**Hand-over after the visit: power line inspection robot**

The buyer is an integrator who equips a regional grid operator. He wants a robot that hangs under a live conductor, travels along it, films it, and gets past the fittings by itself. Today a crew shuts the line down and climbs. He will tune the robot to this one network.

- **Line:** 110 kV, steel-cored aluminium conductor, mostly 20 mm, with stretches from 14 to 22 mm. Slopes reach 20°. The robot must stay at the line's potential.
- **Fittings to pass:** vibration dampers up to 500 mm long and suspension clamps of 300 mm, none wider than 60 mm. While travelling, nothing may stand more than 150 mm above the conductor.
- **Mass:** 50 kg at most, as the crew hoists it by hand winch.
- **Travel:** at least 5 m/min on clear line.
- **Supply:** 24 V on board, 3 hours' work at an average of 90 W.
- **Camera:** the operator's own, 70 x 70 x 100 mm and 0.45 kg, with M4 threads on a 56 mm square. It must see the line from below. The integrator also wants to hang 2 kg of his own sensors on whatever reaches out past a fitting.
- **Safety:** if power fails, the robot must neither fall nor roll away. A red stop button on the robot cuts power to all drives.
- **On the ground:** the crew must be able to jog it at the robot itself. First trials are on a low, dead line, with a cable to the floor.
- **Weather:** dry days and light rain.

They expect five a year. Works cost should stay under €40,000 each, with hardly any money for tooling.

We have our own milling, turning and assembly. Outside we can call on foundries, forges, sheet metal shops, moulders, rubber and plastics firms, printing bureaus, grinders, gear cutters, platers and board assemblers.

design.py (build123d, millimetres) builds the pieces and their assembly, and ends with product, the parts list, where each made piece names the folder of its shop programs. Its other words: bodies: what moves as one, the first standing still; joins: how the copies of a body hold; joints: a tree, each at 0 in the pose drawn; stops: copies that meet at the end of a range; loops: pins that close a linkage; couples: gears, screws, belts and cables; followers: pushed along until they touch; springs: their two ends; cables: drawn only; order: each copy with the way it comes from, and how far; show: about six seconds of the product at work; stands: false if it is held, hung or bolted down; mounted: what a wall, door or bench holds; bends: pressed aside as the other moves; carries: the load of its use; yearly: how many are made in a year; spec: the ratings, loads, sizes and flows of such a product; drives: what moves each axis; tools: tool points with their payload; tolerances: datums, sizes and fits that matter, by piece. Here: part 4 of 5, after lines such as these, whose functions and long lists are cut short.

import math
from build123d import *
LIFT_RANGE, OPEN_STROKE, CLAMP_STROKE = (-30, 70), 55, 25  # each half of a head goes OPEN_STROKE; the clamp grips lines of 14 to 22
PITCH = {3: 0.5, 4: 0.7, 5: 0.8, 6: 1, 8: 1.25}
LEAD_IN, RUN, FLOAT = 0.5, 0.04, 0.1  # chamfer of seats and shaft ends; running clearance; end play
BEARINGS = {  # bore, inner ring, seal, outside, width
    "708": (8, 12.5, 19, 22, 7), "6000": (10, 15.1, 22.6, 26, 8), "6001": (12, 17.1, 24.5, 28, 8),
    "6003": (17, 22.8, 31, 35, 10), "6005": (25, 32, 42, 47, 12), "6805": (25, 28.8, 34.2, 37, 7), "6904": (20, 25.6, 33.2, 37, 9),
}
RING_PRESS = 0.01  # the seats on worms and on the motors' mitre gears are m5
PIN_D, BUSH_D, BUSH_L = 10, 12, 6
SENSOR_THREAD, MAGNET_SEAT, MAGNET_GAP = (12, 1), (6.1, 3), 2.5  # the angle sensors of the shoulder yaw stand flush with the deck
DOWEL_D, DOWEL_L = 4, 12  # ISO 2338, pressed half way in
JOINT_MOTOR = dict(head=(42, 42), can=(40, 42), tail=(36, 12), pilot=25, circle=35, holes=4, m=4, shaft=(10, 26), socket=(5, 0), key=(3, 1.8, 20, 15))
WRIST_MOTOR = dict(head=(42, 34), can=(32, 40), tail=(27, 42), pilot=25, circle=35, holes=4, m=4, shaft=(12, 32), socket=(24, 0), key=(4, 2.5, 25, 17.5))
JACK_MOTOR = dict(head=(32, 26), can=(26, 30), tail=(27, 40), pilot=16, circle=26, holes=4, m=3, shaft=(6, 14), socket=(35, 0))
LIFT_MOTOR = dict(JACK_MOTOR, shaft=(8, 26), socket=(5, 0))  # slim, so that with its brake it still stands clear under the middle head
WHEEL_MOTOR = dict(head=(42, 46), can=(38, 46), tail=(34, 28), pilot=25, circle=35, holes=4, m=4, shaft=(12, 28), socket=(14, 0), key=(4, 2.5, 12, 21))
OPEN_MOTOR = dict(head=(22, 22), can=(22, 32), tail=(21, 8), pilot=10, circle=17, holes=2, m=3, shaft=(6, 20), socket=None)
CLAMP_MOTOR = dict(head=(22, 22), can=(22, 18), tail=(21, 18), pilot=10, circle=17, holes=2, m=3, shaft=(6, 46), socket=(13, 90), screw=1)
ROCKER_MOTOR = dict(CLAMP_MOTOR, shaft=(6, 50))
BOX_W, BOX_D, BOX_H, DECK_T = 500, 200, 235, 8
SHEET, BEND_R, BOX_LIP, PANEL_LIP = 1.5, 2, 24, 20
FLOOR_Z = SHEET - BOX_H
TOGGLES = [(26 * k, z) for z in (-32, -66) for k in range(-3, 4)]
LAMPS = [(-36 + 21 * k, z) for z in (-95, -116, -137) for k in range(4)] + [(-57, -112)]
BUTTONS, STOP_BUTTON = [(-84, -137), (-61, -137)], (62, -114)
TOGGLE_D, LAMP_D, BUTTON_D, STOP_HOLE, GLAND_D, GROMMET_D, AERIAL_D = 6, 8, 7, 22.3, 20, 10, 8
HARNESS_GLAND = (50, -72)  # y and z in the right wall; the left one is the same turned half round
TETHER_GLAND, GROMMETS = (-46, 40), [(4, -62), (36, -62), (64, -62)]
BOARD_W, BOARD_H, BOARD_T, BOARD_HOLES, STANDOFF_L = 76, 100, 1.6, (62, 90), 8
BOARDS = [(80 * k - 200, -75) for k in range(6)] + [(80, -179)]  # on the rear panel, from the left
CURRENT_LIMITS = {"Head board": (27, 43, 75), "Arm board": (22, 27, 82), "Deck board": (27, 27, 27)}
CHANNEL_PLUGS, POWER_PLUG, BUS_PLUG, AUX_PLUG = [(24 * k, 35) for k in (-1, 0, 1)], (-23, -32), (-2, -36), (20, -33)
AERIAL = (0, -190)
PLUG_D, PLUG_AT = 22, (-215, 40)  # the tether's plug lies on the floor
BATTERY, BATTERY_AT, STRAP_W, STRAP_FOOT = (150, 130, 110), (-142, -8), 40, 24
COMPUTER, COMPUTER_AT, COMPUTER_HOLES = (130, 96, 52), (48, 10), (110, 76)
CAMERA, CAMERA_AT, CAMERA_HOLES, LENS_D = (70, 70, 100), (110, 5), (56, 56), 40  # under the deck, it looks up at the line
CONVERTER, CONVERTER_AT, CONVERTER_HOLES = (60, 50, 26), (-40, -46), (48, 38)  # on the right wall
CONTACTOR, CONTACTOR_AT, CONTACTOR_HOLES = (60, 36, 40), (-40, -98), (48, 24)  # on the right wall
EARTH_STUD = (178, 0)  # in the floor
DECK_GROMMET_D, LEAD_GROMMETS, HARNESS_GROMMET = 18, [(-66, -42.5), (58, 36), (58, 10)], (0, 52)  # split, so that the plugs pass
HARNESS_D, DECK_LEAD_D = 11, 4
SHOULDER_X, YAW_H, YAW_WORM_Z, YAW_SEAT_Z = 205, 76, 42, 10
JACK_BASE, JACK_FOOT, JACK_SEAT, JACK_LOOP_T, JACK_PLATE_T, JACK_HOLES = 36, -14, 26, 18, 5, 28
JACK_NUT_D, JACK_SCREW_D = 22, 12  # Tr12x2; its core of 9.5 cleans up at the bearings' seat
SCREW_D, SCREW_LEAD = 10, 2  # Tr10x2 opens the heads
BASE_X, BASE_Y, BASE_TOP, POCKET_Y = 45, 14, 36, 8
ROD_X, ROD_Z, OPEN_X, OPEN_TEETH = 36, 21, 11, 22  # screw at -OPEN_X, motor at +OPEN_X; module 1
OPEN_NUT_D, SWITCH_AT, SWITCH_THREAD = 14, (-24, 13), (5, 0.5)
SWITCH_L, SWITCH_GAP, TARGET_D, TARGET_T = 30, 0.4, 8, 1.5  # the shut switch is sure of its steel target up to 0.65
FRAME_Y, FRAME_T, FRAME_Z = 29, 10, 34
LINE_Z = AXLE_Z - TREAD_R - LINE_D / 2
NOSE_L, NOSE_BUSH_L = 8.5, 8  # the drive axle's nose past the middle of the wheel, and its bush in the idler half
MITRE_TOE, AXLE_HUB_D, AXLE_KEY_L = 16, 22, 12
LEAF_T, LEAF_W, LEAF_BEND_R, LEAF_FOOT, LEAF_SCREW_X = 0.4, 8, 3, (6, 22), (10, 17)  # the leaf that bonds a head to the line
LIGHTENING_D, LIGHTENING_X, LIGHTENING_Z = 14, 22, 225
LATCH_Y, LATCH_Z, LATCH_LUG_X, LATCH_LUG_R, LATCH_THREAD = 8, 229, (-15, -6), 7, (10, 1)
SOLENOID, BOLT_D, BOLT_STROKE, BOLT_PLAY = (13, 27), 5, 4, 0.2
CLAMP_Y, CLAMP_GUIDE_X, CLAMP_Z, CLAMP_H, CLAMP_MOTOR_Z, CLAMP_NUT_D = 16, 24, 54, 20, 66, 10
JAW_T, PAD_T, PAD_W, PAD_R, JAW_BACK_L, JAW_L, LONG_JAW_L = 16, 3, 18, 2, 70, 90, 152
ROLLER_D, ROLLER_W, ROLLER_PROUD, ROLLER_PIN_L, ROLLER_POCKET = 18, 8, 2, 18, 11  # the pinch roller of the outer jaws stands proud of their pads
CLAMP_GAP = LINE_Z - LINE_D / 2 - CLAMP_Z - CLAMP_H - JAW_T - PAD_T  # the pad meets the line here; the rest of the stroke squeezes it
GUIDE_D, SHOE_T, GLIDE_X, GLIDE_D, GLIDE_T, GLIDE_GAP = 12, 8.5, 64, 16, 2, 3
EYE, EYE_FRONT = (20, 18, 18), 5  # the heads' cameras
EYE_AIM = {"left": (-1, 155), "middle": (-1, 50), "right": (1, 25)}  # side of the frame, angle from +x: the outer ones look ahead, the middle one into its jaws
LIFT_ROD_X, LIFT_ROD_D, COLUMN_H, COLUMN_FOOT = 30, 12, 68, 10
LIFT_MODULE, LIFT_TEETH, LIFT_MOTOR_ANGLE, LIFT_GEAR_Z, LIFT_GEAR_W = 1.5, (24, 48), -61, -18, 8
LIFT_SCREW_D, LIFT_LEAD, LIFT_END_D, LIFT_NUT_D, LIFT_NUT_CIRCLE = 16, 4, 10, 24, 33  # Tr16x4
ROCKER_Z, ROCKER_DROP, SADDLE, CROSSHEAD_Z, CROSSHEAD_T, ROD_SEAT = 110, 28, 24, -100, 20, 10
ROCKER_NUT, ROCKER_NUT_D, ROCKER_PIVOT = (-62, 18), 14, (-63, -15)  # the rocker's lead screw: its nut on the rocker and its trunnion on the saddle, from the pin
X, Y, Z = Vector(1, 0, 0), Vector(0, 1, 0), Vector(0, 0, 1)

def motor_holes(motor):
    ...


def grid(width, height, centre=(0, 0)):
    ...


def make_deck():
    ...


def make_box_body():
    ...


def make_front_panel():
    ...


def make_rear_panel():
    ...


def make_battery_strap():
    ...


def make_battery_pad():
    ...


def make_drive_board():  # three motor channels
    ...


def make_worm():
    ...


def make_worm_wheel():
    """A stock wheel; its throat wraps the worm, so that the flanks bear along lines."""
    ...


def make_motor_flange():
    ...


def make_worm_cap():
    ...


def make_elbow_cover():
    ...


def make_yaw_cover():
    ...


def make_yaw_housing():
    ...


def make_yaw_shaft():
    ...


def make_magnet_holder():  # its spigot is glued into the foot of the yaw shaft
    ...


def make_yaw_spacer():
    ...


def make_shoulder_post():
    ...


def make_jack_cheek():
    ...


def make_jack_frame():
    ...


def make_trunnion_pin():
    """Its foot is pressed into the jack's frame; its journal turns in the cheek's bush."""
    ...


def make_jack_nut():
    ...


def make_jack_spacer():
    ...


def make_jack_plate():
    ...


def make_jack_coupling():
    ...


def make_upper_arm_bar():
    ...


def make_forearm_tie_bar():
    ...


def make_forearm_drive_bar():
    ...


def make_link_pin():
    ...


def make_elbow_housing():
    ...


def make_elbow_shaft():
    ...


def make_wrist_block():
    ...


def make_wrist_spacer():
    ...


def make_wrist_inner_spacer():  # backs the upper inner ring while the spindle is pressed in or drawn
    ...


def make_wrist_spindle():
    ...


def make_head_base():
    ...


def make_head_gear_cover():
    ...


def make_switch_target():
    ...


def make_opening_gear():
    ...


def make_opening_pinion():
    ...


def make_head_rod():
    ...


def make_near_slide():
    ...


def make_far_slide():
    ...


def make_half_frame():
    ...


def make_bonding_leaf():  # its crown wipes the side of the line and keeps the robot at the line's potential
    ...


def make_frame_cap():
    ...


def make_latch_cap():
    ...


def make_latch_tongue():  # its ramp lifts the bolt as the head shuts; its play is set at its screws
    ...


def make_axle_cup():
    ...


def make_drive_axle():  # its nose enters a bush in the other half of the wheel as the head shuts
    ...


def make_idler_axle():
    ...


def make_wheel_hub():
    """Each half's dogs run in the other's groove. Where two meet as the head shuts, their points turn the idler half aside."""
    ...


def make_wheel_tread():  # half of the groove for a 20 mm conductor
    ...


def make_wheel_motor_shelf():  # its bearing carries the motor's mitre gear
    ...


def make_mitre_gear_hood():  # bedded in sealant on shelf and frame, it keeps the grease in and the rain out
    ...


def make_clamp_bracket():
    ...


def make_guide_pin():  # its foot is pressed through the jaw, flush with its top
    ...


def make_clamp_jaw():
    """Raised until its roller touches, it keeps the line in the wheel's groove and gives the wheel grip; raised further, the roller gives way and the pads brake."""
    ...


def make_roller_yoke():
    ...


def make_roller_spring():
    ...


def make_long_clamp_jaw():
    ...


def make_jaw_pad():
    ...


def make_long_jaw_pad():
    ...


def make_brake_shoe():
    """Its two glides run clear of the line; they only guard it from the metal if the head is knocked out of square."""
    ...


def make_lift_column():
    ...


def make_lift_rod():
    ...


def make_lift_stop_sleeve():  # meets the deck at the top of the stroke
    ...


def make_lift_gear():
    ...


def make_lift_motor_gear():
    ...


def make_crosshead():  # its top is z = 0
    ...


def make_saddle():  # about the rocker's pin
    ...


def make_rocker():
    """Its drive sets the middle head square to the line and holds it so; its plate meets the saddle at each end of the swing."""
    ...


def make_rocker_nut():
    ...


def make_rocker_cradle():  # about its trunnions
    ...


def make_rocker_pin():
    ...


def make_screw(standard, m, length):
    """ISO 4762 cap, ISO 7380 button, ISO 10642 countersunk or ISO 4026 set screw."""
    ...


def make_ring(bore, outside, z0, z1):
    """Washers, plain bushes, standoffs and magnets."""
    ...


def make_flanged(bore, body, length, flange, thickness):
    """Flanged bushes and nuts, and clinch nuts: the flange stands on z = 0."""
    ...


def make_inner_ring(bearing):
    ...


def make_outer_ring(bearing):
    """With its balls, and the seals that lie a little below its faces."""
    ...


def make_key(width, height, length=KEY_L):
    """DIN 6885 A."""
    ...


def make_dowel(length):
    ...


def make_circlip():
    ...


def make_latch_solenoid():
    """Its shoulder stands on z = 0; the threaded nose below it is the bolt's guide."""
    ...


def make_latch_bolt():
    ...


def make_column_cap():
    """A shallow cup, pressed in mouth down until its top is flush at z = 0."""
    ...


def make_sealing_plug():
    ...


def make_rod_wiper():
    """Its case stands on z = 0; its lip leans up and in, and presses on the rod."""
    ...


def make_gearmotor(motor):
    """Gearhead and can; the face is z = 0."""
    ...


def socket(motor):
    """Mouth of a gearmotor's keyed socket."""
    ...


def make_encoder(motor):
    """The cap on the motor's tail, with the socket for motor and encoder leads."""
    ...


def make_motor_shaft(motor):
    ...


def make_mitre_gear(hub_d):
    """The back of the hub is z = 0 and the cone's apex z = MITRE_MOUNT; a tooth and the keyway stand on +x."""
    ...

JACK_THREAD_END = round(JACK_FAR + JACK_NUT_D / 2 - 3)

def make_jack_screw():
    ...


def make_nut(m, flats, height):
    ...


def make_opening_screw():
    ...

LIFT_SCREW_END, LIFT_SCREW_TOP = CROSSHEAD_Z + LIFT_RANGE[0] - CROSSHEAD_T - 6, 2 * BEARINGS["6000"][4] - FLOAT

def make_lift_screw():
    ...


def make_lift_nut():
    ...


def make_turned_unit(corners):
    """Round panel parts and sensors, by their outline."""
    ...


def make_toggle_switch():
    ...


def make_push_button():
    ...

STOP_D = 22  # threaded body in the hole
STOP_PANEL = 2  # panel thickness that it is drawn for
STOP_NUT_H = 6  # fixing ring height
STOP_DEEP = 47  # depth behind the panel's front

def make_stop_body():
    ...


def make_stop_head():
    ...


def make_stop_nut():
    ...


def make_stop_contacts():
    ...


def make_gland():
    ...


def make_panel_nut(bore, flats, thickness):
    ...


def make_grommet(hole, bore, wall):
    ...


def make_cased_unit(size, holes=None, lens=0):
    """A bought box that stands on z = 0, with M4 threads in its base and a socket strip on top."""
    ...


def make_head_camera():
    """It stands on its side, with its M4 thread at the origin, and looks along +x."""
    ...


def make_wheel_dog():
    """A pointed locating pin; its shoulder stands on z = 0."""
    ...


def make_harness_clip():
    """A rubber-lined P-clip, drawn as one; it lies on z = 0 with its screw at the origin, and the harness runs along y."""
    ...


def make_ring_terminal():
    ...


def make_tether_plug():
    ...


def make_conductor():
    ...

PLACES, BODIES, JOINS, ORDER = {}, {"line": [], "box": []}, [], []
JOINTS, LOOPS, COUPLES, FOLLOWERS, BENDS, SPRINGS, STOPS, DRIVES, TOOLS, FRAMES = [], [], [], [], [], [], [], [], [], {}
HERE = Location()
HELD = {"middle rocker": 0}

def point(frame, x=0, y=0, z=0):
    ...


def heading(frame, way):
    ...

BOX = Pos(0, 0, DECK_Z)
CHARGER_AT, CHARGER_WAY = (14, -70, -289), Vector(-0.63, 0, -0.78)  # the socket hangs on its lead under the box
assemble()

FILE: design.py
# ---- Cables
# Each cable is drawn as one sheath; it holds all the cores of its circuits, with their returns.
# Rails: the battery gives 24 V, fused at 30 A, once the power switch has closed its enable input; the orange lead charges it.
#   The contactor switches it as the motor rail, by one lead to each of the seven drive boards (10 A fuse a board).
#   Its coil runs through both contacts of the stop button, the red loop under the box and the computer's watchdog.
#   When the rail drops, the brakes of wheels, jacks and lift fall in, and worms and lead screws lock themselves.
#   The converter lies ahead of the contactor. It gives 5 V to the panel, and 12 V 3 A to computer (15 W), cameras (8 W) and boards (7 W).
#   This logic rail runs through all seven boards with the computer's RS-485 bus. Each makes 5 V from it for its controller, encoders
#   and sensors, so that counts and signals outlast a stop.
# Each channel's plug takes an incremental encoder (wheels, openings, clamps) or an absolute one (all other axes). The absolute ones
#   answer by address on the board's own second RS-485 pair, and know the pose at power-up without homing.
# The boards by kind, and what hangs on their three channels (with its current limit) and their auxiliary plug:
#   left head and right head: wheel (2.4 A), opening (1.5 A) and clamp motor (0.85 A) with their encoders; the wheel's brake, the
#     latch's solenoid (0.6 A) and its sensor, and the head's shut switch. Through the arm's harness.
#   left arm and right arm: jack (2.9 A), elbow (2.4 A) and wrist motor (0.78 A) with their encoders; the jack's brake. Through the arm's harness.
#   deck: left yaw, lift and right yaw motor (2.4 A each) with their encoders; the lift's brake and both angle sensors. Through the lead grommets.
#   middle head: as the other heads, through the middle harness.
#   rocker, a head board in the lower row: the rocker's motor (0.85 A) with its encoder on the third channel. Through the middle harness.
# A latch is drawn only while both other heads report that they are shut and their bolts shot.
# The computer reads the panel's jog switches and buttons, lights its lamps, and has the aerial, the test tether and four cameras:
#   one in each head watches the line and its fittings, through the head's harness; the one in the deck inspects the line from below.
# Bonding: each head's leaf has a lead of its own through the harness to the earth stud, which also takes the screens and the battery's minus.
CABLES = []
SLEEVE, LEAD, BOND = "#6f7668 plastic", "black rubber", "#5d7a2e plastic"
LEAD_D, TAPE_D, TAPE_W = 3.5, 12.5, 14
# Each harness after its gland: points on the box, and round the elbow from the elbow's centre; then from the wrist's lower pin.
# It hangs free between gland and clip, and bows out behind its arm with the slack for the whole of yaw, pitch and elbow
HARNESS = {
    "right": ([(314, 56, -96), (324, 80, -190), (366, 112, -250)], [(-64, 144, -344), (-30, 164, -284), (6, 166, -222), (66, 160, -206)], [(-18, 130, -134), (30, 94, -110), (70, 62, -74), (88, 34, -22)]),
    "left": ([(-308, -42, -86), (-338, -6, -148)], [(-150, -114, -278), (-126, -156, -286), (-86, -184, -248)], [(-220, -182, -294), (-92, -146, -214), (40, -78, -116), (90, -38, -32)]),
}
BRANCHES = {  # to jack, elbow and wrist motor: diameter, the harness's point that it leaves, and its own points
    "right": ((6, 2, [(-48, 130, -146), (-94, 72, -90), (-120, 16, -100)]), (3, 2, [(-48, 96, -184), (-82, 20, -146)]), (4, 0, [(10, 74, -114), (18, 14, -92)])),
    "left": ((3, 0, [(-172, -60, -204), (-120, -8, -94)]), (3, 2, [(-28, -84, -186), (-2, -16, -146)]), (4, 1, [(-14, -66, -146), (18, -10, -98)])),
}
TAPED = {"right": (9,), "left": (3, 4, 7)}  # the points at which each is bound with tape
MIDDLE_LOOP = [(-4, 72, 46), (-16, 116, 70), (-46, 116, 108), (-60, 68, 116)]  # behind the column, it lets the lift run its whole stroke


def via(body, frame, x, y, z, way=None):
    return body, Vector(point(frame, x, y, z)), way and Vector(heading(frame, Vector(way).normalized()))


def inside(x, y, z, way=None):
    return via("box", BOX, x, y, z, way)


def cable(d, finish, *stops):
    """Where a stop gives no direction, the cable runs on smoothly between its neighbours."""
    through = []
    for k, (body, spot, way) in enumerate(stops):
        way = way or sum(((b[1] - a[1]).normalized() for a, b in zip(stops[max(k - 1, 0) : k + 1], stops[max(k, 1) : k + 2])), Vector()).normalized()
        through.append([body, [round(v, 2) for v in spot], [round(v, 4) for v in way]])
    CABLES.append({"d": d, "finish": finish, "through": through})
    return through


def into(name, motor):
    body, frame = FRAMES[f"{name} motor"]
    return via(body, frame * socket(motor), 0, 0, -2, -Z)


def back(stop):
    return stop[0], stop[1], -stop[2]


def on_board(k, plug, way=Y):
    """A plug of the k-th board from the left."""
    return inside(BOARDS[k][0] + plug[0], BOX_D / 2 - STANDOFF_L - BOARD_T, BOARDS[k][1] + plug[1], way)


def to_boards(start, *boards):
    for k in boards:
        for plug in (*CHANNEL_PLUGS, AUX_PLUG):
            cable(LEAD_D, LEAD, start, on_board(k, plug))


def through_clip(side, way):
    """Both ends of the harness's run through its clip."""
    return [via(*FRAMES[f"{side} clip"], 0, way * y, 0, Y * way) for y in (-10, 10)]


def wire_head(side, start):
    """From the harness's end under the head. The leads hang in loops that serve the opening and the wrist's whole turn."""
    head, far, near = (FRAMES[f"{side} {name}"] for name in ("head", "far half", "near half"))
    out, sag = -1 if side == "left" else 1, -44 if side == "middle" else -96
    bow = [start, via(*head, out * 34, 50, -14, (0, 1, -0.6)), via(*head, out * 26, 60, sag * 0.65, -Z)]
    fan = via(*far, -out * 56, 68, 16, Z)
    cable(6, LEAD, *bow, via(*head, 0, 66, sag, -X * out), via(*far, -out * 44, 62, sag * 0.5), fan)
    cable(LEAD_D, LEAD, fan, into(f"{side} wheel", WHEEL_MOTOR))
    cable(2.5, LEAD, fan, via(*far, -out * 46, 68, 36, X * out), via(*far, -out * 26, 70, 24, -Z), via(*far, SWITCH_AT[0], BASE_Y + SWITCH_GAP + SWITCH_L + 3, SWITCH_AT[1], -Y))
    eye, x = FRAMES[f"{side} camera"], EYE_AIM[side][0]
    tail, top = LATCH_LUG_X[1] + SOLENOID[1], FRAME_Z + LATCH_Z
    climb = [fan, via(*far, -out * 44, 62, 100), via(*far, -out * 34, 62, 176), via(*far, -out * 32, 46, 226), via(*far, 8 - out * 18, 50, top - 10)]
    grommet = [via(*far, LIGHTENING_X + dx, y, FRAME_Z + LIGHTENING_Z, (0.3, -1, 0)) for dx, y in ((-1.5, FRAME_Y + FRAME_T), (1.5, FRAME_Y))]
    cable(2.5, LEAD, *climb, *grommet, via(*far, tail + 9, 17, top - 1, (0.2, -1, 0.2)), via(*far, tail, LATCH_Y, top, -X))
    window = [fan, via(*far, -out * 40, 56, 56), via(*far, -out * 24, 40, 68, -Y)]
    behind = [via(*far, -48, 21, 68, -X), via(*far, -59, 20, 79, Z)] if side == "middle" else [via(*far, x * 10, 21, 70, X * x)]
    cable(2.5, LEAD, *window, *behind, via(*eye, EYE_FRONT - EYE[0], 0, EYE[2] / 2, X))
    cable(2.5, BOND, *window, via(*far, 0, 23, 100, Z), via(*far, LEAF_SCREW_X[1], FRAME_Y - 2.5, FRAME_Z + LINE_Z - 2.5, (0, 0.3, 1)))
    cable(LEAD_D, LEAD, *bow, via(*head, out * 16, 78, sag, Y), via(*head, OPEN_X, 104, -20), via(*head, OPEN_X, 112, 8, Z), into(f"{side} opening", OPEN_MOTOR))
    dip = -14 if side == "middle" else sag + 16  # the lift's motor stands under the middle head's near half
    round_wrist = [via(*head, out * 50, 24, -18, (out * 0.3, -0.6, -1)), via(*head, out * 46, -6, dip, -Y), via(*head, out * 36, -42, dip / 2)]
    cable(LEAD_D, LEAD, start, *round_wrist, via(*near, out * 14, -60, 12, Z), via(*near, 2, -50, 50, (0, 1, 0.6)), into(f"{side} clamp", CLAMP_MOTOR))


def wire_arm(side, out):
    on_box, at_elbow, at_wrist = HARNESS[side]
    elbow, wrist, clip = FRAMES[f"{side} elbow"], FRAMES[f"{side} wrist"], through_clip(side, -out)
    gland = lambda x, way: inside(out * x, out * HARNESS_GLAND[0], HARNESS_GLAND[1], X * out * way)
    stops = [gland(BOX_W / 2 - 10, 1), gland(BOX_W / 2 + 22, 1), *[inside(*p) for p in on_box], *[via(*elbow, *p) for p in at_elbow], *[via(*wrist, *p) for p in at_wrist], *clip]
    run = cable(HARNESS_D, SLEEVE, *stops)
    for body, spot, way in (run[k] for k in TAPED[side]):
        cable(TAPE_D, LEAD, *[(body, Vector(spot) + Vector(way) * s * TAPE_W / 2, Vector(way)) for s in (-1, 1)])
    to_boards(gland(BOX_W / 2 - 10, -1), *((4, 5) if out > 0 else (0, 1)))
    motors = (("jack", JACK_MOTOR, elbow, at_elbow), ("elbow", JOINT_MOTOR, elbow, at_elbow), ("wrist", WRIST_MOTOR, wrist, at_wrist))
    for (name, motor, frame, trunk), (d, fork, points) in zip(motors, BRANCHES[side]):
        cable(d, SLEEVE, *[via(*frame, *p) for p in (trunk[fork], *points)], into(f"{side} {name}", motor))
    wire_head(side, clip[1])


def wire_deck():
    down = lambda k: [inside(*LEAD_GROMMETS[k], 6, -Z), inside(*LEAD_GROMMETS[k], -DECK_T - 6, -Z)]
    cable(DECK_LEAD_D, LEAD, back(into("left yaw", JOINT_MOTOR)), *down(0), inside(-62, 0, -48, Y), on_board(2, CHANNEL_PLUGS[0]))
    cable(DECK_LEAD_D, LEAD, back(into("right yaw", JOINT_MOTOR)), *down(1), inside(30, 66, -40, -X), on_board(2, CHANNEL_PLUGS[2]))
    cable(DECK_LEAD_D, LEAD, back(into("lift", LIFT_MOTOR)), inside(LEAD_GROMMETS[2][0], -10, 80, (0.19, 0.67, -0.71)), *down(2), inside(44, 44, -48), inside(10, 62, -52, -X), on_board(2, CHANNEL_PLUGS[1]))
    cable(2.5, LEAD, inside(10, 62, -52, -X), on_board(2, AUX_PLUG))  # the lift's brake
    for out in (-1, 1):
        cable(3, LEAD, inside(out * SHOULDER_X, 0, -36, -Z), inside(out * 176, 32, -62), inside(out * 140, 54, -70, -X * out), inside(out * 60 - 20, 56, -95), on_board(2, AUX_PLUG))
    clip, head, foot = through_clip("middle", 1), FRAMES["middle head"], inside(*HARNESS_GROMMET, -DECK_T - 8, Z)
    cable(HARNESS_D, SLEEVE, foot, inside(*HARNESS_GROMMET, 6, Z), *[inside(*p) for p in MIDDLE_LOOP], *clip)
    to_boards(back(foot), 3)
    cable(LEAD_D, LEAD, back(foot), inside(30, 60, -110), inside(76, 66, -136, X), on_board(6, CHANNEL_PLUGS[2]))
    cable(LEAD_D, LEAD, back(clip[0]), via(*head, -40, 44, -34), via(*head, -56, 52, -66, -Z), into("rocker", ROCKER_MOTOR))
    wire_head("middle", clip[1])


def wire_box():
    def sockets(name):
        size = {"Battery": BATTERY, "Computer": COMPUTER, "Inspection camera": CAMERA, "Converter": CONVERTER, "Contactor": CONTACTOR}[name]
        return lambda x, way=-Z: via("box", PLACES[name][0], x, size[1] / 2 - 10, size[2] + 8, way)

    battery, computer, camera, converter, contactor = map(sockets, ("Battery", "Computer", "Inspection camera", "Converter", "Contactor"))
    red, panel = "#8c2a30 plastic", -BOX_D / 2
    cable(7, red, battery(0, Z), inside(-100, -42, -84, X), inside(110, -42, -92, X), contactor(-9))
    cable(6, red, contactor(-3, Z), converter(-8))
    feed = [contactor(9, Z), inside(172, 0, -108, Y)]
    cable(6, red, *feed, on_board(5, POWER_PLUG))
    cable(6, red, *feed, inside(140, 62, -150), inside(84, 70, -196, (-1, 0, -0.5)), on_board(6, POWER_PLUG))
    cable(4, LEAD, computer(-12, Z), inside(66, 30, -150, Y), inside(76, 68, -180, -Z), on_board(6, BUS_PLUG))
    cable(4, LEAD, on_board(6, BUS_PLUG, -Y), inside(110, 70, -208, X), inside(176, 64, -160), on_board(5, BUS_PLUG))
    for k in range(5):
        cable(6, red, *feed, inside(152, 52, -104, (-1, 0.4, 0)), *[inside(BOARDS[k][0] + 30 + POWER_PLUG[0], 54, -76 - 7 * k, -X)] * (k < 4), on_board(k, POWER_PLUG))
        cable(4, LEAD, on_board(k + 1, BUS_PLUG, -Y), inside(BOARDS[k][0] + 40 + BUS_PLUG[0], 70, BOARDS[k][1] + BUS_PLUG[1] - 10, -X), on_board(k, BUS_PLUG))
    cable(5, LEAD, converter(6, Z), inside(170, -46, -96), inside(110, -44, -140), computer(-9))
    cable(4, red, converter(11, Z), inside(178, -20, -70), inside(166, 20, -130), inside(116, 60, -176), inside(86, 66, -204), on_board(6, BUS_PLUG))  # logic rail
    cable(5, LEAD, computer(-6, Z), inside(82, -24, -146, X), camera(0))
    cable(2.5, LEAD, computer(-3, Z), inside(40, 40, -160, Y), inside(10, 68, -180), inside(-AERIAL[0], BOX_D / 2 - 10, AERIAL[1], Y))
    button = lambda x, z, way: inside(STOP_BUTTON[0] + x, panel + STOP_DEEP, STOP_BUTTON[1] + z, way)
    cable(3, red, contactor(3, Z), inside(150, -40, -104, -X), inside(96, -38, -102, -X), button(5, 14, -Y))
    cable(3, red, button(5, -14, Y), inside(STOP_BUTTON[0], -36, STOP_BUTTON[1], Z), button(-5, 14, -Y))
    cable(4, red, button(-5, -14, Y), inside(STOP_BUTTON[0] - 5, -40, -146, -Z), inside(GROMMETS[2][0], -64, -185, -Z), inside(*GROMMETS[2], -BOX_H, -Z), inside(66, -62, -268), inside(44, -62, -284), inside(17, -62, -268),
          inside(*GROMMETS[0], -BOX_H, Z), inside(GROMMETS[0][0], -62, -175, Z), inside(22, -44, -152), computer(12))
    cable(4, "#c8782a plastic", battery(9, Z), inside(-90, -52, -100, X), inside(-40, -56, -160, -Z), inside(10, -48, -186, X), inside(*GROMMETS[1], -BOX_H + 12, -Z), inside(*GROMMETS[1], -BOX_H - 4, -Z), inside(28, -69, -268), inside(*CHARGER_AT, CHARGER_WAY))  # charging lead
    loom = inside(20, -34, -140, (-1, 0, 2))
    cable(6, SLEEVE, computer(3, Z), loom)
    cable(2.5, red, inside(TOGGLES[0][0], panel + 18, TOGGLES[0][1], Y), inside(-104, -62, -62), battery(-9))  # power switch
    left, right = (inside(out * (BOX_W / 2 - 10), out * HARNESS_GLAND[0], HARNESS_GLAND[1], -X * out) for out in (-1, 1))
    middle, stud = inside(*HARNESS_GROMMET, -DECK_T - 8, -Z), inside(EARTH_STUD[0], EARTH_STUD[1] + 16, FLOOR_Z + 2.5, -Y)
    for start, *ways in ((right, (160, 20, -124)), (left, (-100, -46, -76)), (middle, (40, 44, -80), (58, 0, -120))):  # video
        cable(2.5, LEAD, start, *[inside(*p) for p in ways], inside(54, -34, -146), computer(6))
    for start, *ways in ((right, (200, 52, -130)), (left, (-200, -20, -86), (-70, 46, -112), (20, 60, -140), (130, 60, -160)), (middle, (50, 50, -130), (140, 56, -166)), (contactor(6, Z), (180, -10, -140))):
        cable(2.5, BOND, start, *[inside(*p) for p in ways], inside(EARTH_STUD[0], 44, -206, -Z), stud)
    for spots_, depth in ((TOGGLES[1:], 18), (LAMPS, 16), (BUTTONS, 19)):
        for x, z in spots_:
            round_battery = [inside(x + 26, panel + depth + 6.5, z, -X), inside(x + 6.5, panel + depth + 6.5, z, -X)] * ((x, z) == BUTTONS[0])
            cable(1.6, LEAD, loom, *round_battery, inside(x, panel + depth, z, -Y))
    x, y = TETHER_GLAND
    cable(9, "#4f5a50 plastic", computer(8, Z), inside(10, -20, -158, -X), inside(x + 8, y - 20, -165), inside(x, y, FLOOR_Z + 12, -Z), inside(x, y, -BOX_H - 24, -Z), inside(-76, y, -390), inside(-122, y, -505),
          via("line", HERE, *PLUG_AT, PLUG_D / 2, -X))


wire_arm("right", 1)
wire_arm("left", -1)
wire_deck()
wire_box()

SCREWS = {"Cap screw": "ISO4762", "Button screw": "ISO7380", "Countersunk screw": "ISO10642", "Set screw": "ISO4026"}
SILVER, GREY, BLACK = (("aluminium 6061-T6", finish) for finish in ("anodised aluminium", "grey anodised", "black anodised"))
STAINLESS = ("stainless steel 303", "stainless steel")
PAINTED, SHAFT, BRONZE, RUBBER = ("aluminium 5052-H32", "#adc0c4 paint"), ("alloy steel 42CrMo4", "steel"), ("phosphor bronze", "bronze"), ("rubber NBR", "black rubber")
MADE = {
    SILVER: ["Jack spacer", "Wrist spacer", "Wrist inner spacer", "Yaw spacer", "Long clamp jaw", "Clamp jaw", "Roller yoke", "Magnet holder", "Lift column", "Lift stop sleeve", "Crosshead", "Saddle", "Rocker", "Rocker cradle"],
    GREY: ["Deck", "Yaw housing", "Yaw cover", "Elbow housing", "Elbow cover", "Motor flange", "Worm cap", "Jack cheek", "Jack frame", "Jack plate",
           "Wrist block", "Head base", "Head gear cover", "Near slide", "Far slide", "Wheel hub", "Clamp bracket"],
    BLACK: ["Shoulder post", "Upper arm bar", "Forearm tie bar", "Forearm drive bar", "Half frame", "Frame cap", "Latch cap", "Axle cup", "Wheel motor shelf", "Brake shoe"],
    STAINLESS: ["Link pin", "Rocker pin", "Trunnion pin", "Guide pin", "Latch tongue", "Head rod", "Lift rod", "Wrist spindle", "Drive axle", "Idler axle", "Jack coupling", "Opening pinion", "Lift gear"],
    SHAFT: ["Worm", "Yaw shaft", "Elbow shaft"],
    BRONZE: ["Jack nut", "Rocker nut", "Opening gear", "Lift motor gear", "Bonding leaf"],
    PAINTED: ["Box body", "Front panel", "Rear panel"],
    ("aluminium 5052-H32", "aluminium"): ["Battery strap"],
    RUBBER: ["Jaw pad", "Long jaw pad"],
    ("stainless steel 304", "stainless steel"): ["Roller spring"],
    ("steel DC01", "zinc steel"): ["Switch target"],
    ("PA12", "black plastic"): ["Mitre gear hood"],
    ("foam", "black foam"): ["Battery pad"],
    ("rubber", "#a99a3c plastic"): ["Wheel tread"],  # urethane, 85 Shore A
    ("FR4", "green plastic"): list(CURRENT_LIMITS),  # with a conformal coat
}


def thread(male, d, pitch, start, end):
    return {"male": male, "d": d, "pitch": pitch, "from": list(start), "to": list(end)}


def along(male, d, pitch, z0, z1):
    return thread(male, d, pitch, (0, 0, z0), (0, 0, z1))


def bought(name, material, finish, grams, *threads):
    return {"bought": name, "material": material, "finish": finish, "grams": grams, **({"threads": list(threads)} if threads else {})}


def gearmotor(name, motor, what, finish, grams, kind=None):
    """Case, encoder cap and shaft of one bought gearmotor."""
    holes = [thread(False, motor["m"], PITCH[motor["m"]], (*p, 0), (*p, -7)) for p in motor_holes(motor)]
    screw = [along(True, motor["shaft"][0], motor["screw"], 8, motor["shaft"][1])] if motor.get("screw") else []
    shaft_grams = round(0.0062 * motor["shaft"][0] ** 2 * (motor["shaft"][1] + 6))
    return {
        name: bought(what, "steel", finish, grams, *holes),
        f"{kind or name} encoder": bought(what, "PBT-GF30", "black plastic", round(0.0015 * motor["tail"][0] ** 2 * motor["tail"][1])),
        f"{kind or name} shaft": bought(what, "steel C45", "steel", shaft_grams, *screw),
    }


def cased(name, finish, grams, holes):
    return bought(name, "aluminium", finish, grams, *[thread(False, 4, PITCH[4], (*p, 0), (*p, 9)) for p in grid(*holes)])


JOINT_UNIT = "planetary gear motor 42 mm, 24 V 36 W, 49:1, 73 rpm, 3 N m, keyed shaft, battery-free absolute multi-turn encoder with RS-485, EMC filter"
ROCKER_UNIT = "lead screw gear motor 22 mm, 24 V 12 W, 29:1, 240 rpm, 0.35 N m, lead screw 6 x 1 with thrust bearings, battery-free absolute multi-turn encoder with RS-485, EMC filter"
JACK_BEARING = "angular contact ball bearing 708, 8 x 22 x 7, 30 degrees, sealed, for mounting in pairs"
CLAMP_UNIT = "lead screw gear motor 22 mm, 24 V 12 W, 29:1, 240 rpm, 0.35 N m, lead screw 6 x 1 with thrust bearings and nut, encoder, EMC filter"
OPEN_UNIT, LIFT_UNIT = "lead screw Tr10x2, right and left hand, with bronze nuts", "lead screw Tr16x4 with bronze flanged nut, end machined"
LATCH_UNIT = "sealed locking solenoid 13 x 27, 24 V 14 W at 25% duty, 2 N, nose M10x1, hardened spring-loaded bolt 5, stroke 4, with position sensor"
STOP_UNIT, BUSH_STOCK = "emergency stop button 22 mm, 30 mm head, twist release, 2 NC", "steel strip with sintered bronze and PTFE lining"
PIECES = {name: {"folder": name.lower().replace(" ", "_"), "material": material, "finish": finish} for (material, finish), names in MADE.items() for name in names}
PIECES["Jack nut"]["threads"] = [thread(False, JACK_SCREW_D, SCREW_LEAD, (JACK_NUT_D / 2, 0, 0), (-JACK_NUT_D / 2, 0, 0))]
PIECES["Rocker nut"]["threads"] = [thread(False, ROCKER_MOTOR["shaft"][0], ROCKER_MOTOR["screw"], (ROCKER_NUT_D / 2, 0, 0), (-ROCKER_NUT_D / 2, 0, 0))]
PIECES["Far slide"]["threads"] = [thread(False, *SWITCH_THREAD, (SWITCH_AT[0], FRAME_Y + FRAME_T, SWITCH_AT[1]), (SWITCH_AT[0], FRAME_Y, SWITCH_AT[1]))]
PIECES["Deck"]["threads"] = [thread(False, *SENSOR_THREAD, (s * SHOULDER_X, 0, 0), (s * SHOULDER_X, 0, -DECK_T)) for s in (-1, 1)]
PIECES["Bonding leaf"]["flexible"] = True
# All screws are set with medium thread lock, as the line vibrates
PIECES |= {name: {"bought": f"{SCREWS[name.rpartition(' ')[0]]} {name.rpartition(' ')[2]}", "finish": "stainless steel"} for name in PLACES if name.rpartition(" ")[0] in SCREWS}
PIECES |= {f"Bearing {size} {ring} ring": {"bought": f"BEARING {size}"} for size in BEARINGS for ring in ("inner", "outer")}
PIECES |= {f"Bearing 708 {ring} ring": bought(JACK_BEARING, "bearing steel 100Cr6", "steel", grams) for ring, grams in (("inner", 4), ("outer", 8))}
PIECES |= {f"Bearing 6904 {ring} ring": bought("deep groove ball bearing 6904, 20 x 37 x 9, sealed", "bearing steel 100Cr6", "steel", grams) for ring, grams in (("inner", 13), ("outer", 24))}
PIECES |= gearmotor("Yaw gearmotor", JOINT_MOTOR, JOINT_UNIT, "#3c4038 paint", 660, "Joint gearmotor")
PIECES |= gearmotor("Elbow gearmotor", JOINT_MOTOR, JOINT_UNIT, "#8f9a80 paint", 660, "Joint gearmotor")
PIECES |= gearmotor("Lift gearmotor", LIFT_MOTOR, "planetary gear motor 32 mm, 24 V 40 W, 36:1, 167 rpm, 1.8 N m, power-off brake 0.1 N m, battery-free absolute multi-turn encoder with RS-485, EMC filter", "zinc steel", 280)
PIECES |= gearmotor("Wrist gearmotor", WRIST_MOTOR, "planetary gear motor 42 mm, 24 V 20 W, 1300:1, 3.7 rpm, 16 N m, keyed shaft, battery-free absolute multi-turn encoder with RS-485, EMC filter", "zinc steel", 520)
PIECES |= gearmotor("Jack gearmotor", JACK_MOTOR, "planetary gear motor 32 mm, 24 V 40 W, 24:1, 250 rpm, 1.2 N m, power-off brake 0.1 N m, battery-free absolute multi-turn encoder with RS-485, EMC filter", "zinc steel", 280)
PIECES |= gearmotor("Wheel gearmotor", WHEEL_MOTOR, "planetary gear motor 42 mm, 24 V 36 W, 144:1, 25 rpm, 8.4 N m, keyed shaft, power-off brake 0.1 N m on the motor, encoder, EMC filter", "#26302c paint", 720)
PIECES |= gearmotor("Opening gearmotor", OPEN_MOTOR, "planetary gear motor 22 mm, 24 V 18 W, 21:1, 330 rpm, 0.42 N m, encoder, EMC filter", "zinc steel", 130)
PIECES |= gearmotor("Clamp screw drive", CLAMP_MOTOR, CLAMP_UNIT, "#3a3226 paint", 115)
PIECES |= gearmotor("Rocker screw drive", ROCKER_MOTOR, ROCKER_UNIT, "zinc steel", 115)
PIECES |= {
    "Clamp nut": bought(CLAMP_UNIT, "bronze", "bronze", 7, along(False, 6, 1, 2, 2 - JAW_T)),
    "Opening screw": bought(OPEN_UNIT, "stainless steel", "steel", 88),
    "Right-hand opening nut": bought(OPEN_UNIT, "bronze", "bronze", 16),
    "Left-hand opening nut": bought(OPEN_UNIT, "bronze", "bronze", 16),
    "Lift screw": bought(LIFT_UNIT, "steel C45", "steel", 195, along(True, LIFT_SCREW_D, LIFT_LEAD, LIFT_SCREW_END, LIFT_GEAR_Z), along(False, 5, PITCH[5], LIFT_SCREW_TOP, LIFT_SCREW_TOP - 12)),
    "Lift nut": bought(LIFT_UNIT, "bronze", "bronze", 90, along(False, LIFT_SCREW_D, LIFT_LEAD, 4, -CROSSHEAD_T)),
    "Jack screw": bought("rolled lead screw Tr12x2, end machined", "stainless steel", "dark steel", 118, along(True, JACK_SCREW_D, SCREW_LEAD, JACK_SEAT, JACK_THREAD_END), along(True, 8, PITCH[8], 6, 14)),
    "Worm wheel": bought("throated worm wheel, module 1.5, 40 teeth, for a right-hand worm of one start and 25 pitch diameter, bore 17 H7 with keyway", "aluminium bronze", "bronze", 320),
    "Axle mitre gear": bought("mitre gear, module 2, 20 teeth, case-hardened, bore 12 with keyway, hub 22", "alloy steel", "blackened steel", 66),
    "Motor mitre gear": bought("mitre gear, module 2, 20 teeth, case-hardened, bore 12 with keyway, hub ground to 25 m5", "alloy steel", "blackened steel", 74),
    "Flanged bush": bought("flanged composite bush 10 x 12 x 7, flange 18", BUSH_STOCK, "tin-plated steel", 2.9),
    "Rod bush": bought("wrapped bush 10 x 12 x 25", BUSH_STOCK, "tin-plated steel", 6.7),
    "Nose bush": bought("wrapped bush 10 x 12 x 8", BUSH_STOCK, "tin-plated steel", 2.2),
    "Guide bush": bought("wrapped bush 12 x 14 x 20", BUSH_STOCK, "tin-plated steel", 6.4),
    "Lift bush": bought("wrapped bush 12 x 14 x 15", BUSH_STOCK, "tin-plated steel", 4.8),
    "Large washer M5": bought("large washer ISO 7093 M5 x 15", "stainless steel", "stainless steel", 1.5),
    "Large washer M6": bought("large washer ISO 7093 M6 x 18", "stainless steel", "stainless steel", 2.8),
    "Large washer M8": bought("penny washer M8 x 30", "stainless steel", "stainless steel", 7.7),
    "Key 3x3": bought("parallel key DIN6885 A 3 x 3 x 20, steel C45", "steel C45", "steel", 1.4),
    "Key 4x4": bought("parallel key DIN6885 A 4 x 4 x 12, steel C45", "steel C45", "steel", 1.4),
    "Key 4x4x25": bought("parallel key DIN6885 A 4 x 4 x 25, steel C45", "steel C45", "steel", 3),
    "Key 5x5": bought("parallel key DIN6885 A 5 x 5 x 20, steel C45", "steel C45", "steel", 3.7),
    "Key 8x7": bought("parallel key DIN6885 A 8 x 7 x 20, steel C45", "steel C45", "steel", 8),
    "Circlip 20": bought("shaft circlip DIN 471 20 x 1.2, groove 19 x 1.3", "spring steel", "blackened spring steel", 1.3),
    "Latch solenoid": bought(LATCH_UNIT, "steel", "nickel", 24, along(True, *LATCH_THREAD, 0, LATCH_LUG_X[0] - LATCH_LUG_X[1])),
    "Latch bolt": bought(LATCH_UNIT, "stainless steel 420", "stainless steel", 5),
    "Rod wiper": bought("rod wiper 12 x 18 x 3, rubber lip in a press-in case", "rubber CR", "black rubber", 1),
    "Column cap": bought("sealing end cap 26 x 6.5, rubber-coated", "rubber CR", "black rubber", 5),
    "Sealing plug": bought("push-in sealing plug for a hole of 4.5", "rubber CR", "black rubber", 0.1),
    "Wheel dog": bought("pointed locating pin 6 x 17 with shank 5 x 7, hardened", "stainless steel", "stainless steel", 4.2),
    "Pinch roller": bought("urethane roller 18 x 8, 90 Shore A, with a plain bearing for a pin of 4", "urethane rubber", "#a99a3c plastic", 3),
    "Harness clip": bought("rubber-lined P-clip for 11 mm, band 12, hole 5.3", "stainless steel", "black rubber", 6),
    "Ring terminal": bought("crimp ring terminal M4, 4 to 6 mm2", "copper", "tin-plated steel", 1.5),
    "Earth stud M4": {"bought": "STUD M4x12"},
    "Nut M4": {"bought": "ISO4032 M4"},
    "Dowel 4x12": {"bought": "ISO2338 4x12"},
    "Dowel 4x18": {"bought": "ISO2338 4x18"},
    "Glide": bought("acetal glide 16 x 2 with M6 stud", "acetal (POM)", "black plastic", 1, along(True, 6, PITCH[6], 0, -8)),
    "Thin nut M8": {"bought": "ISO4035 M8"},
    "Clinch nut M4": {"bought": "CLINCH M4"},
    "Clinch nut M6": {"bought": "CLINCH M6"},
    "Standoff M3x8": {"bought": "STANDOFF M3x8"},
    "Sensor magnet": {"bought": "MAGNET 6x3"},
    "Angle sensor": bought("absolute Hall angle sensor M12x1, 5 V", "brass", "nickel", 18, along(True, *SENSOR_THREAD, 0, -30)),
    "Proximity switch": bought("inductive proximity switch M5x0.5, range 0.8 on steel, 10 to 30 V, NPN", "stainless steel", "stainless steel", 4.5, along(True, *SWITCH_THREAD, 0, SWITCH_L)),
    "Sensor nut": bought("sensor lock nut M12x1", "brass", "nickel", 4.5, along(False, *SENSOR_THREAD, 0, 4)),
    "Switch nut": bought("sensor lock nut M5x0.5", "stainless steel", "stainless steel", 0.45, along(False, *SWITCH_THREAD, 0, 2.5)),
    "Toggle switch": bought("miniature jog switch with bat lever, bush M6x0.75, 30 V 3 A", "brass", "nickel", 4, along(True, TOGGLE_D, 0.75, -SHEET, 5)),
    "Power switch": bought("miniature on-off switch with bat lever, bush M6x0.75, 30 V 3 A", "brass", "nickel", 4, along(True, TOGGLE_D, 0.75, -SHEET, 5)),
    "Toggle nut": bought("panel nut M6x0.75", "brass", "nickel", 0.5, along(False, TOGGLE_D, 0.75, 0, 2)),
    "Push button": bought("miniature push button, bush M7x0.75, 30 V 1 A", "PA6", "black plastic", 3, along(True, BUTTON_D, 0.75, -SHEET, 3)),
    "Button nut": bought("panel nut M7x0.75", "brass", "dark steel", 0.8, along(False, BUTTON_D, 0.75, 0, 2)),
    "Lamp": bought("LED pilot lamp, bush M8x0.75, 5 V", "PC", "#7f9f8c plastic", 1, along(True, LAMP_D, 0.75, 0, -12)),
    "Stop button body": bought(STOP_UNIT, "PA6", "grey plastic", 14, along(True, STOP_D, 1.5, -13, -0.5)),
    "Stop button head": bought(STOP_UNIT, "PA6", "#b01428 plastic", 9),
    "Stop button nut": bought(STOP_UNIT, "PA6", "grey plastic", 4, along(False, STOP_D, 1.5, -STOP_PANEL - STOP_NUT_H, -STOP_PANEL)),
    "Stop button contacts": bought(STOP_UNIT, "PA6", "grey plastic", 28),
    "Cable gland M20": bought("split cable gland M20x1.5 for 8 to 13 mm, for leads with their plugs on", "PA6", "grey plastic", 12, along(True, GLAND_D, 1.5, 0, -8)),
    "Gland nut M20": bought("split gland locknut M20x1.5", "PA6", "grey plastic", 2, along(False, GLAND_D, 1.5, 0, 5)),
    "Floor grommet": bought("cord grip grommet 10 x 4 x 1.5", "rubber EPDM", "black rubber", 0.6),
    "Frame grommet": bought("open grommet 14 x 10 x 10", "rubber EPDM", "black rubber", 1.5),
    "Blanking grommet": bought("blind grommet 10 x 1.5", "rubber EPDM", "black rubber", 0.7),
    "Lead grommet": bought("split sealing grommet 18 x 4 x 8", "rubber EPDM", "black rubber", 3.5),
    "Harness grommet": bought("split sealing grommet 18 x 11 x 8", "rubber EPDM", "black rubber", 2.5),
    "Aerial": bought("2.4 GHz puck antenna, stud M8", "ASA", "black plastic", 25, along(True, AERIAL_D, 0.75, 0, -10)),
    "Panel nut M8": bought("panel nut M8x0.75", "brass", "nickel", 1.5, along(False, AERIAL_D, 0.75, 0, 3)),
    "Battery": bought("LiFePO4 battery pack 24 V 15 Ah with protection board, thermistor, enable input, 30 A fuse and 5 A charging fuse", "ABS", "#27508c plastic", 3700),
    "Computer": cased("embedded computer 12 V 15 W with radio, RS-485, video and panel inputs, watchdog relay and inclinometer", "dark grey paint", 900, COMPUTER_HOLES),
    "Inspection camera": cased("zoom inspection camera 12 V 5 W, sealed front", "black paint", 450, CAMERA_HOLES),
    "Head camera": bought("wide-angle miniature camera 12 V 1 W", "aluminium", "black paint", 14, along(False, 4, PITCH[4], 0, 10)),
    "Charging socket": bought("inline DC socket 5.5 x 2.5, 30 V 5 A", "PVC", "#c8782a plastic", 2.5),
    "Converter": cased("isolated DC-DC converter 24 V to 12 V 3 A and 5 V 3 A, with input fuse", "aluminium", 180, CONVERTER_HOLES),
    "Contactor": cased("DC contactor 24 V 40 A with coil diode", "black plastic", 190, CONTACTOR_HOLES),
    "Conductor": bought("steel-cored aluminium conductor 20 mm", "aluminium", "#7f8c80 paint", 1700),
    "Tether plug": bought("circular cable plug, 6 pins, 24 V 10 A", "zinc", "nickel", 45),
}

# Dowelled pieces are bolted up on the bench, their seats reamed through both, and marked as pairs before the pins go in
TOLERANCES = {"together": [["Half frame", "Near slide"], ["Half frame", "Far slide"], ["Half frame", "Wheel motor shelf"], ["Half frame", "Clamp bracket"], ["Deck", "Lift column"]]}

IN_LINE, TILTED = {**HELD, "left shoulder yaw": -5.1}, {"middle rocker": -4, "left shoulder yaw": -6}
ROLLED = {f"{side} wheel": -142 for side in ("middle", "right")}
SHOW = [
    {"move": {**ROLLED, **IN_LINE, "left shoulder pitch": -6.9, "left elbow": -6.2, "left wrist": -10.3, "left latch": BOLT_STROKE}, "seconds": 1.2},
    {"move": {**IN_LINE, "left opening": -OPEN_STROKE, "right clamp": CLAMP_GAP, "right roller yoke": ROLLER_PROUD}, "seconds": 0.6},
    {"move": {**IN_LINE, "left latch": 0, "middle latch": BOLT_STROKE}, "seconds": 0.2},
    {"move": {**IN_LINE, "middle opening": OPEN_STROKE, "left clamp": 12}, "seconds": 0.6},
    {"move": {**IN_LINE, "middle opening": 0, "right clamp": 0, "right roller yoke": 0}, "seconds": 0.6},
    {"move": {**IN_LINE, "middle latch": 0, "right latch": BOLT_STROKE}, "seconds": 0.2},
    {"move": {**IN_LINE, "right opening": OPEN_STROKE, "middle clamp": CLAMP_GAP}, "seconds": 0.6},
    {"move": {**TILTED, "right latch": 0, "middle lift": 30, "left shoulder pitch": -6.3, "left elbow": -12, "left wrist": -9.7, "right shoulder pitch": -12, "right elbow": -16}, "seconds": 1.1},
    {"move": {**TILTED, "right shoulder yaw": -35}, "seconds": 0.8},
    {"move": {**TILTED, "right shoulder pitch": 14, "right elbow": 65, "right wrist": 35}, "seconds": 1},
]

if __name__ == "__main__":

    def copies(name, piece):
        return [place * piece for place in PLACES[name]]

    def screws(name):
        kind, _, size = name.rpartition(" M")
        return copies(name, make_screw(SCREWS[kind], *map(int, size.split("x"))))

    assembly = Compound(children=[
        *copies("Axle cup", make_axle_cup()),  # Axle cup
        *copies("Arm board", make_drive_board()),  # Arm board
        *copies("Battery pad", make_battery_pad()),  # Battery pad
        *copies("Battery strap", make_battery_strap()),  # Battery strap
        *copies("Bonding leaf", make_bonding_leaf()),  # Bonding leaf
        *copies("Box body", make_box_body()),  # Box body
        *copies("Brake shoe", make_brake_shoe()),  # Brake shoe
        *copies("Clamp bracket", make_clamp_bracket()),  # Clamp bracket
        *copies("Clamp jaw", make_clamp_jaw()),  # Clamp jaw
        *copies("Crosshead", make_crosshead()),  # Crosshead
        *copies("Deck", make_deck()),  # Deck
        *copies("Deck board", make_drive_board()),  # Deck board
        *copies("Drive axle", make_drive_axle()),  # Drive axle
        *copies("Elbow cover", make_elbow_cover()),  # Elbow cover
        *copies("Elbow housing", make_elbow_housing()),  # Elbow housing
        *copies("Elbow shaft", make_elbow_shaft()),  # Elbow shaft
        *copies("Far slide", make_far_slide()),  # Far slide
        *copies("Forearm drive bar", make_forearm_drive_bar()),  # Forearm drive bar
        *copies("Forearm tie bar", make_forearm_tie_bar()),  # Forearm tie bar
        *copies("Guide pin", make_guide_pin()),  # Guide pin
        *copies("Frame cap", make_frame_cap()),  # Frame cap
        *copies("Front panel", make_front_panel()),  # Front panel
        *copies("Half frame", make_half_frame()),  # Half frame
        *copies("Head base", make_head_base()),  # Head base
        *copies("Head board", make_drive_board()),  # Head board
        *copies("Head gear cover", make_head_gear_cover()),  # Head gear cover
        *copies("Head rod", make_head_rod()),  # Head rod
        *copies("Idler axle", make_idler_axle()),  # Idler axle
        *copies("Jack cheek", make_jack_cheek()),  # Jack cheek
        *copies("Jack coupling", make_jack_coupling()),  # Jack coupling
        *copies("Jack frame", make_jack_frame()),  # Jack frame
        *copies("Jack nut", make_jack_nut()),  # Jack nut
        *copies("Jack plate", make_jack_plate()),  # Jack plate
        *copies("Jack spacer", make_jack_spacer()),  # Jack spacer
        *copies("Jaw pad", make_jaw_pad()),  # Jaw pad
        *copies("Latch cap", make_latch_cap()),  # Latch cap
        *copies("Latch tongue", make_latch_tongue()),  # Latch tongue
        *copies("Lift column", make_lift_column()),  # Lift column
        *copies("Lift gear", make_lift_gear()),  # Lift gear
        *copies("Lift motor gear", make_lift_motor_gear()),  # Lift motor gear
        *copies("Lift rod", make_lift_rod()),  # Lift rod
        *copies("Lift stop sleeve", make_lift_stop_sleeve()),  # Lift stop sleeve
        *copies("Link pin", make_link_pin()),  # Link pin
        *copies("Long clamp jaw", make_long_clamp_jaw()),  # Long clamp jaw
        *copies("Long jaw pad", make_long_jaw_pad()),  # Long jaw pad
        *copies("Magnet holder", make_magnet_holder()),  # Magnet holder
        *copies("Mitre gear hood", make_mitre_gear_hood()),  # Mitre gear hood
        *copies("Motor flange", make_motor_flange()),  # Motor flange
        *copies("Near slide", make_near_slide()),  # Near slide
        *copies("Opening gear", make_opening_gear()),  # Opening gear
        *copies("Opening pinion", make_opening_pinion()),  # Opening pinion
        *copies("Rear panel", make_rear_panel()),  # Rear panel
        *copies("Rocker", make_rocker()),  # Rocker
        *copies("Rocker cradle", make_rocker_cradle()),  # Rocker cradle
        *copies("Rocker nut", make_rocker_nut()),  # Rocker nut
        *copies("Rocker pin", make_rocker_pin()),  # Rocker pin
        *copies("Roller spring", make_roller_spring()),  # Roller spring
        *copies("Roller yoke", make_roller_yoke()),  # Roller yoke
        *copies("Saddle", make_saddle()),  # Saddle
        *copies("Shoulder post", make_shoulder_post()),  # Shoulder post
        *copies("Switch target", make_switch_target()),  # Switch target
        *copies("Trunnion pin", make_trunnion_pin()),  # Trunnion pin
        *copies("Upper arm bar", make_upper_arm_bar()),  # Upper arm bar
        *copies("Wheel hub", make_wheel_hub()),  # Wheel hub
        *copies("Wheel motor shelf", make_wheel_motor_shelf()),  # Wheel motor shelf
        *copies("Wheel tread", make_wheel_tread()),  # Wheel tread
        *copies("Worm", make_worm()),  # Worm
        *copies("Worm cap", make_worm_cap()),  # Worm cap
        *copies("Wrist block", make_wrist_block()),  # Wrist block
        *copies("Wrist inner spacer", make_wrist_inner_spacer()),  # Wrist inner spacer
        *copies("Wrist spacer", make_wrist_spacer()),  # Wrist spacer
        *copies("Wrist spindle", make_wrist_spindle()),  # Wrist spindle
        *copies("Yaw cover", make_yaw_cover()),  # Yaw cover
        *copies("Yaw housing", make_yaw_housing()),  # Yaw housing
        *copies("Yaw shaft", make_yaw_shaft()),  # Yaw shaft
        *copies("Yaw spacer", make_yaw_spacer()),  # Yaw spacer
        *copies("Aerial", make_turned_unit([(0, -10), (AERIAL_D / 2, -10), (AERIAL_D / 2, 0), (20, 0), (20, 14, 6), (0, 14)])),  # Aerial
        *copies("Angle sensor", make_turned_unit([(0, 0), (6, 0, 0.5), (6, -30), (4, -30), (4, -36), (0, -36)])),  # Angle sensor
        *copies("Axle mitre gear", make_mitre_gear(AXLE_HUB_D)),  # Axle mitre gear
        *copies("Battery", make_cased_unit(BATTERY)),  # Battery
        *copies("Bearing 6000 inner ring", make_inner_ring("6000")),  # Bearing 6000 inner ring
        *copies("Bearing 6000 outer ring", make_outer_ring("6000")),  # Bearing 6000 outer ring
        *copies("Bearing 6001 inner ring", make_inner_ring("6001")),  # Bearing 6001 inner ring
        *copies("Bearing 6001 outer ring", make_outer_ring("6001")),  # Bearing 6001 outer ring
        *copies("Bearing 6003 inner ring", make_inner_ring("6003")),  # Bearing 6003 inner ring
        *copies("Bearing 6003 outer ring", make_outer_ring("6003")),  # Bearing 6003 outer ring
        *copies("Bearing 6005 inner ring", make_inner_ring("6005")),  # Bearing 6005 inner ring
        *copies("Bearing 6005 outer ring", make_outer_ring("6005")),  # Bearing 6005 outer ring
        *copies("Bearing 6805 inner ring", make_inner_ring("6805")),  # Bearing 6805 inner ring
        *copies("Bearing 6805 outer ring", make_outer_ring("6805")),  # Bearing 6805 outer ring
        *copies("Bearing 6904 inner ring", make_inner_ring("6904")),  # Bearing 6904 inner ring
        *copies("Bearing 6904 outer ring", make_outer_ring("6904")),  # Bearing 6904 outer ring
        *copies("Bearing 708 inner ring", make_inner_ring("708")),  # Bearing 708 inner ring
        *copies("Bearing 708 outer ring", make_outer_ring("708")),  # Bearing 708 outer ring
        *copies("Blanking grommet", make_grommet(GROMMET_D, 0, SHEET)),  # Blanking grommet
        *copies("Button nut", make_panel_nut(BUTTON_D, 10, 2)),  # Button nut
        *copies("Cable gland M20", make_gland()),  # Cable gland M20
        *copies("Charging socket", make_turned_unit([(0, 0), (3, 0), (4.5, 6), (4.5, 22, 0.5), (2.8, 22), (2.8, 12), (0, 12)])),  # Charging socket
        *copies("Circlip 20", make_circlip()),  # Circlip 20
        *copies("Clamp nut", make_flanged(6, CLAMP_NUT_D - RUN, JAW_T - 2, CLAMP_NUT_D + 4, 2)),  # Clamp nut
        *copies("Clamp screw drive", make_gearmotor(CLAMP_MOTOR)),  # Clamp screw drive
        *copies("Clamp screw drive encoder", make_encoder(CLAMP_MOTOR)),  # Clamp screw drive encoder
        *copies("Clamp screw drive shaft", make_motor_shaft(CLAMP_MOTOR)),  # Clamp screw drive shaft
        *copies("Clinch nut M4", make_flanged(4, 5.4, 0.9, 7.9, 2)),  # Clinch nut M4
        *copies("Clinch nut M6", make_flanged(6, 8.7, 0.9, 11, 4)),  # Clinch nut M6
        *copies("Column cap", make_column_cap()),  # Column cap
        *copies("Computer", make_cased_unit(COMPUTER, COMPUTER_HOLES)),  # Computer
        *copies("Conductor", make_conductor()),  # Conductor
        *copies("Contactor", make_cased_unit(CONTACTOR, CONTACTOR_HOLES)),  # Contactor
        *copies("Converter", make_cased_unit(CONVERTER, CONVERTER_HOLES)),  # Converter
        *copies("Dowel 4x12", make_dowel(DOWEL_L)),  # Dowel 4x12
        *copies("Dowel 4x18", make_dowel(ROLLER_PIN_L)),  # Dowel 4x18
        *copies("Earth stud M4", make_turned_unit([(0, 0), (2, 0), (2, 12, 0.48), (0, 12)])),  # Earth stud M4
        *copies("Elbow gearmotor", make_gearmotor(JOINT_MOTOR)),  # Elbow gearmotor
        *copies("Flanged bush", make_flanged(PIN_D, BUSH_D, BUSH_L, 18, 1)),  # Flanged bush
        *copies("Floor grommet", make_grommet(GROMMET_D, 4, SHEET)),  # Floor grommet
        *copies("Frame grommet", make_grommet(LIGHTENING_D, GROMMET_D, FRAME_T)),  # Frame grommet
        *copies("Gland nut M20", make_panel_nut(GLAND_D, 24, 5)),  # Gland nut M20
        *copies("Glide", make_turned_unit([(0, -8), (3, -8, 0.6), (3, 0), (GLIDE_D / 2, 0), (GLIDE_D / 2, GLIDE_T, 1), (0, GLIDE_T)])),  # Glide
        *copies("Guide bush", make_ring(GUIDE_D, GUIDE_D + 2, 0, CLAMP_H)),  # Guide bush
        *copies("Harness clip", make_harness_clip()),  # Harness clip
        *copies("Harness grommet", make_grommet(DECK_GROMMET_D, HARNESS_D, DECK_T)),  # Harness grommet
        *copies("Head camera", make_head_camera()),  # Head camera
        *copies("Inspection camera", make_cased_unit(CAMERA, CAMERA_HOLES, LENS_D)),  # Inspection camera
        *copies("Jack gearmotor", make_gearmotor(JACK_MOTOR)),  # Jack gearmotor
        *copies("Jack gearmotor encoder", make_encoder(JACK_MOTOR)),  # Jack gearmotor encoder
        *copies("Jack gearmotor shaft", make_motor_shaft(JACK_MOTOR)),  # Jack gearmotor shaft
        *copies("Jack screw", make_jack_screw()),  # Jack screw
        *copies("Joint gearmotor encoder", make_encoder(JOINT_MOTOR)),  # Joint gearmotor encoder
        *copies("Joint gearmotor shaft", make_motor_shaft(JOINT_MOTOR)),  # Joint gearmotor shaft
        *copies("Key 3x3", make_key(3, 3)),  # Key 3x3
        *copies("Key 4x4", make_key(4, 4, AXLE_KEY_L)),  # Key 4x4
        *copies("Key 4x4x25", make_key(4, 4, WRIST_MOTOR["key"][2])),  # Key 4x4x25
        *copies("Key 5x5", make_key(5, 5)),  # Key 5x5
        *copies("Key 8x7", make_key(8, 7)),  # Key 8x7
        *copies("Lamp", make_turned_unit([(0, -16), (3, -16), (LAMP_D / 2, -12), (LAMP_D / 2, 0), (4.8, 0), (4.8, 1), (2.5, 3), (0, 3)])),  # Lamp
        *copies("Large washer M5", make_ring(5.3, 15, 0, 1.2)),  # Large washer M5
        *copies("Large washer M6", make_ring(6.4, 18, 0, 1.6)),  # Large washer M6
        *copies("Large washer M8", make_ring(8.4, 30, 0, 1.5)),  # Large washer M8
        *copies("Latch bolt", make_latch_bolt()),  # Latch bolt
        *copies("Latch solenoid", make_latch_solenoid()),  # Latch solenoid
        *copies("Lead grommet", make_grommet(DECK_GROMMET_D, DECK_LEAD_D, DECK_T)),  # Lead grommet
        *copies("Left-hand opening nut", make_flanged(SCREW_D, OPEN_NUT_D - RUN, FRAME_Y - BASE_Y - 0.5, 18, 3)),  # Left-hand opening nut
        *copies("Lift bush", make_ring(LIFT_ROD_D, LIFT_ROD_D + 2, 0, 15)),  # Lift bush
        *copies("Lift gearmotor", make_gearmotor(LIFT_MOTOR)),  # Lift gearmotor
        *copies("Lift gearmotor encoder", make_encoder(LIFT_MOTOR)),  # Lift gearmotor encoder
        *copies("Lift gearmotor shaft", make_motor_shaft(LIFT_MOTOR)),  # Lift gearmotor shaft
        *copies("Lift nut", make_lift_nut()),  # Lift nut
        *copies("Lift screw", make_lift_screw()),  # Lift screw
        *copies("Motor mitre gear", make_mitre_gear(BEARINGS["6805"][0] + RING_PRESS)),  # Motor mitre gear
        *copies("Nose bush", make_ring(PIN_D, BUSH_D, 0, NOSE_BUSH_L)),  # Nose bush
        *copies("Nut M4", make_nut(4, 7, 3.2)),  # Nut M4
        *copies("Opening gearmotor", make_gearmotor(OPEN_MOTOR)),  # Opening gearmotor
        *copies("Opening gearmotor encoder", make_encoder(OPEN_MOTOR)),  # Opening gearmotor encoder
        *copies("Opening gearmotor shaft", make_motor_shaft(OPEN_MOTOR)),  # Opening gearmotor shaft
        *copies("Opening screw", make_opening_screw()),  # Opening screw
        *copies("Panel nut M8", make_panel_nut(AERIAL_D, 12, 3)),  # Panel nut M8
        *copies("Pinch roller", make_ring(DOWEL_D + RUN, ROLLER_D, -ROLLER_W / 2, ROLLER_W / 2)),  # Pinch roller
        *copies("Power switch", make_toggle_switch()),  # Power switch
        *copies("Proximity switch", make_turned_unit([(0, 0), (2.5, 0, 0.3), (2.5, SWITCH_L), (1.8, SWITCH_L), (1.8, SWITCH_L + 3), (0, SWITCH_L + 3)])),  # Proximity switch
        *copies("Push button", make_push_button()),  # Push button
        *copies("Right-hand opening nut", make_flanged(SCREW_D, OPEN_NUT_D - RUN, FRAME_Y - BASE_Y - 0.5, 18, 3)),  # Right-hand opening nut
        *copies("Ring terminal", make_ring_terminal()),  # Ring terminal
        *copies("Rocker screw drive", make_gearmotor(ROCKER_MOTOR)),  # Rocker screw drive
        *copies("Rocker screw drive encoder", make_encoder(ROCKER_MOTOR)),  # Rocker screw drive encoder
        *copies("Rocker screw drive shaft", make_motor_shaft(ROCKER_MOTOR)),  # Rocker screw drive shaft
        *copies("Rod bush", make_ring(PIN_D, BUSH_D, 0, 25)),  # Rod bush
        *copies("Rod wiper", make_rod_wiper()),  # Rod wiper
        *copies("Sealing plug", make_sealing_plug()),  # Sealing plug
        *copies("Sensor magnet", make_ring(0, 6, 0, 3)),  # Sensor magnet
        *copies("Sensor nut", make_panel_nut(SENSOR_THREAD[0], 17, 4)),  # Sensor nut
        *copies("Standoff M3x8", make_ring(3, 4.2, 0, STANDOFF_L)),  # Standoff M3x8
        *copies("Stop button body", make_stop_body()),  # Stop button body
        *copies("Stop button contacts", make_stop_contacts()),  # Stop button contacts
        *copies("Stop button head", make_stop_head()),  # Stop button head
        *copies("Stop button nut", make_stop_nut()),  # Stop button nut
        *copies("Switch nut", make_panel_nut(5, 7, 2.5)),  # Switch nut
        *copies("Tether plug", make_tether_plug()),  # Tether plug
        *copies("Thin nut M8", make_nut(8, 13, 4)),  # Thin nut M8
        *copies("Toggle nut", make_panel_nut(TOGGLE_D, 8, 2)),  # Toggle nut
        *copies("Toggle switch", make_toggle_switch()),  # Toggle switch
        *copies("Wheel dog", make_wheel_dog()),  # Wheel dog
        *copies("Wheel gearmotor", make_gearmotor(WHEEL_MOTOR)),  # Wheel gearmotor
        *copies("Wheel gearmotor encoder", make_encoder(WHEEL_MOTOR)),  # Wheel gearmotor encoder
        *copies("Wheel gearmotor shaft", make_motor_shaft(WHEEL_MOTOR)),  # Wheel gearmotor shaft
        *copies("Worm wheel", make_worm_wheel()),  # Worm wheel
        *copies("Wrist gearmotor", make_gearmotor(WRIST_MOTOR)),  # Wrist gearmotor
        *copies("Wrist gearmotor encoder", make_encoder(WRIST_MOTOR)),  # Wrist gearmotor encoder
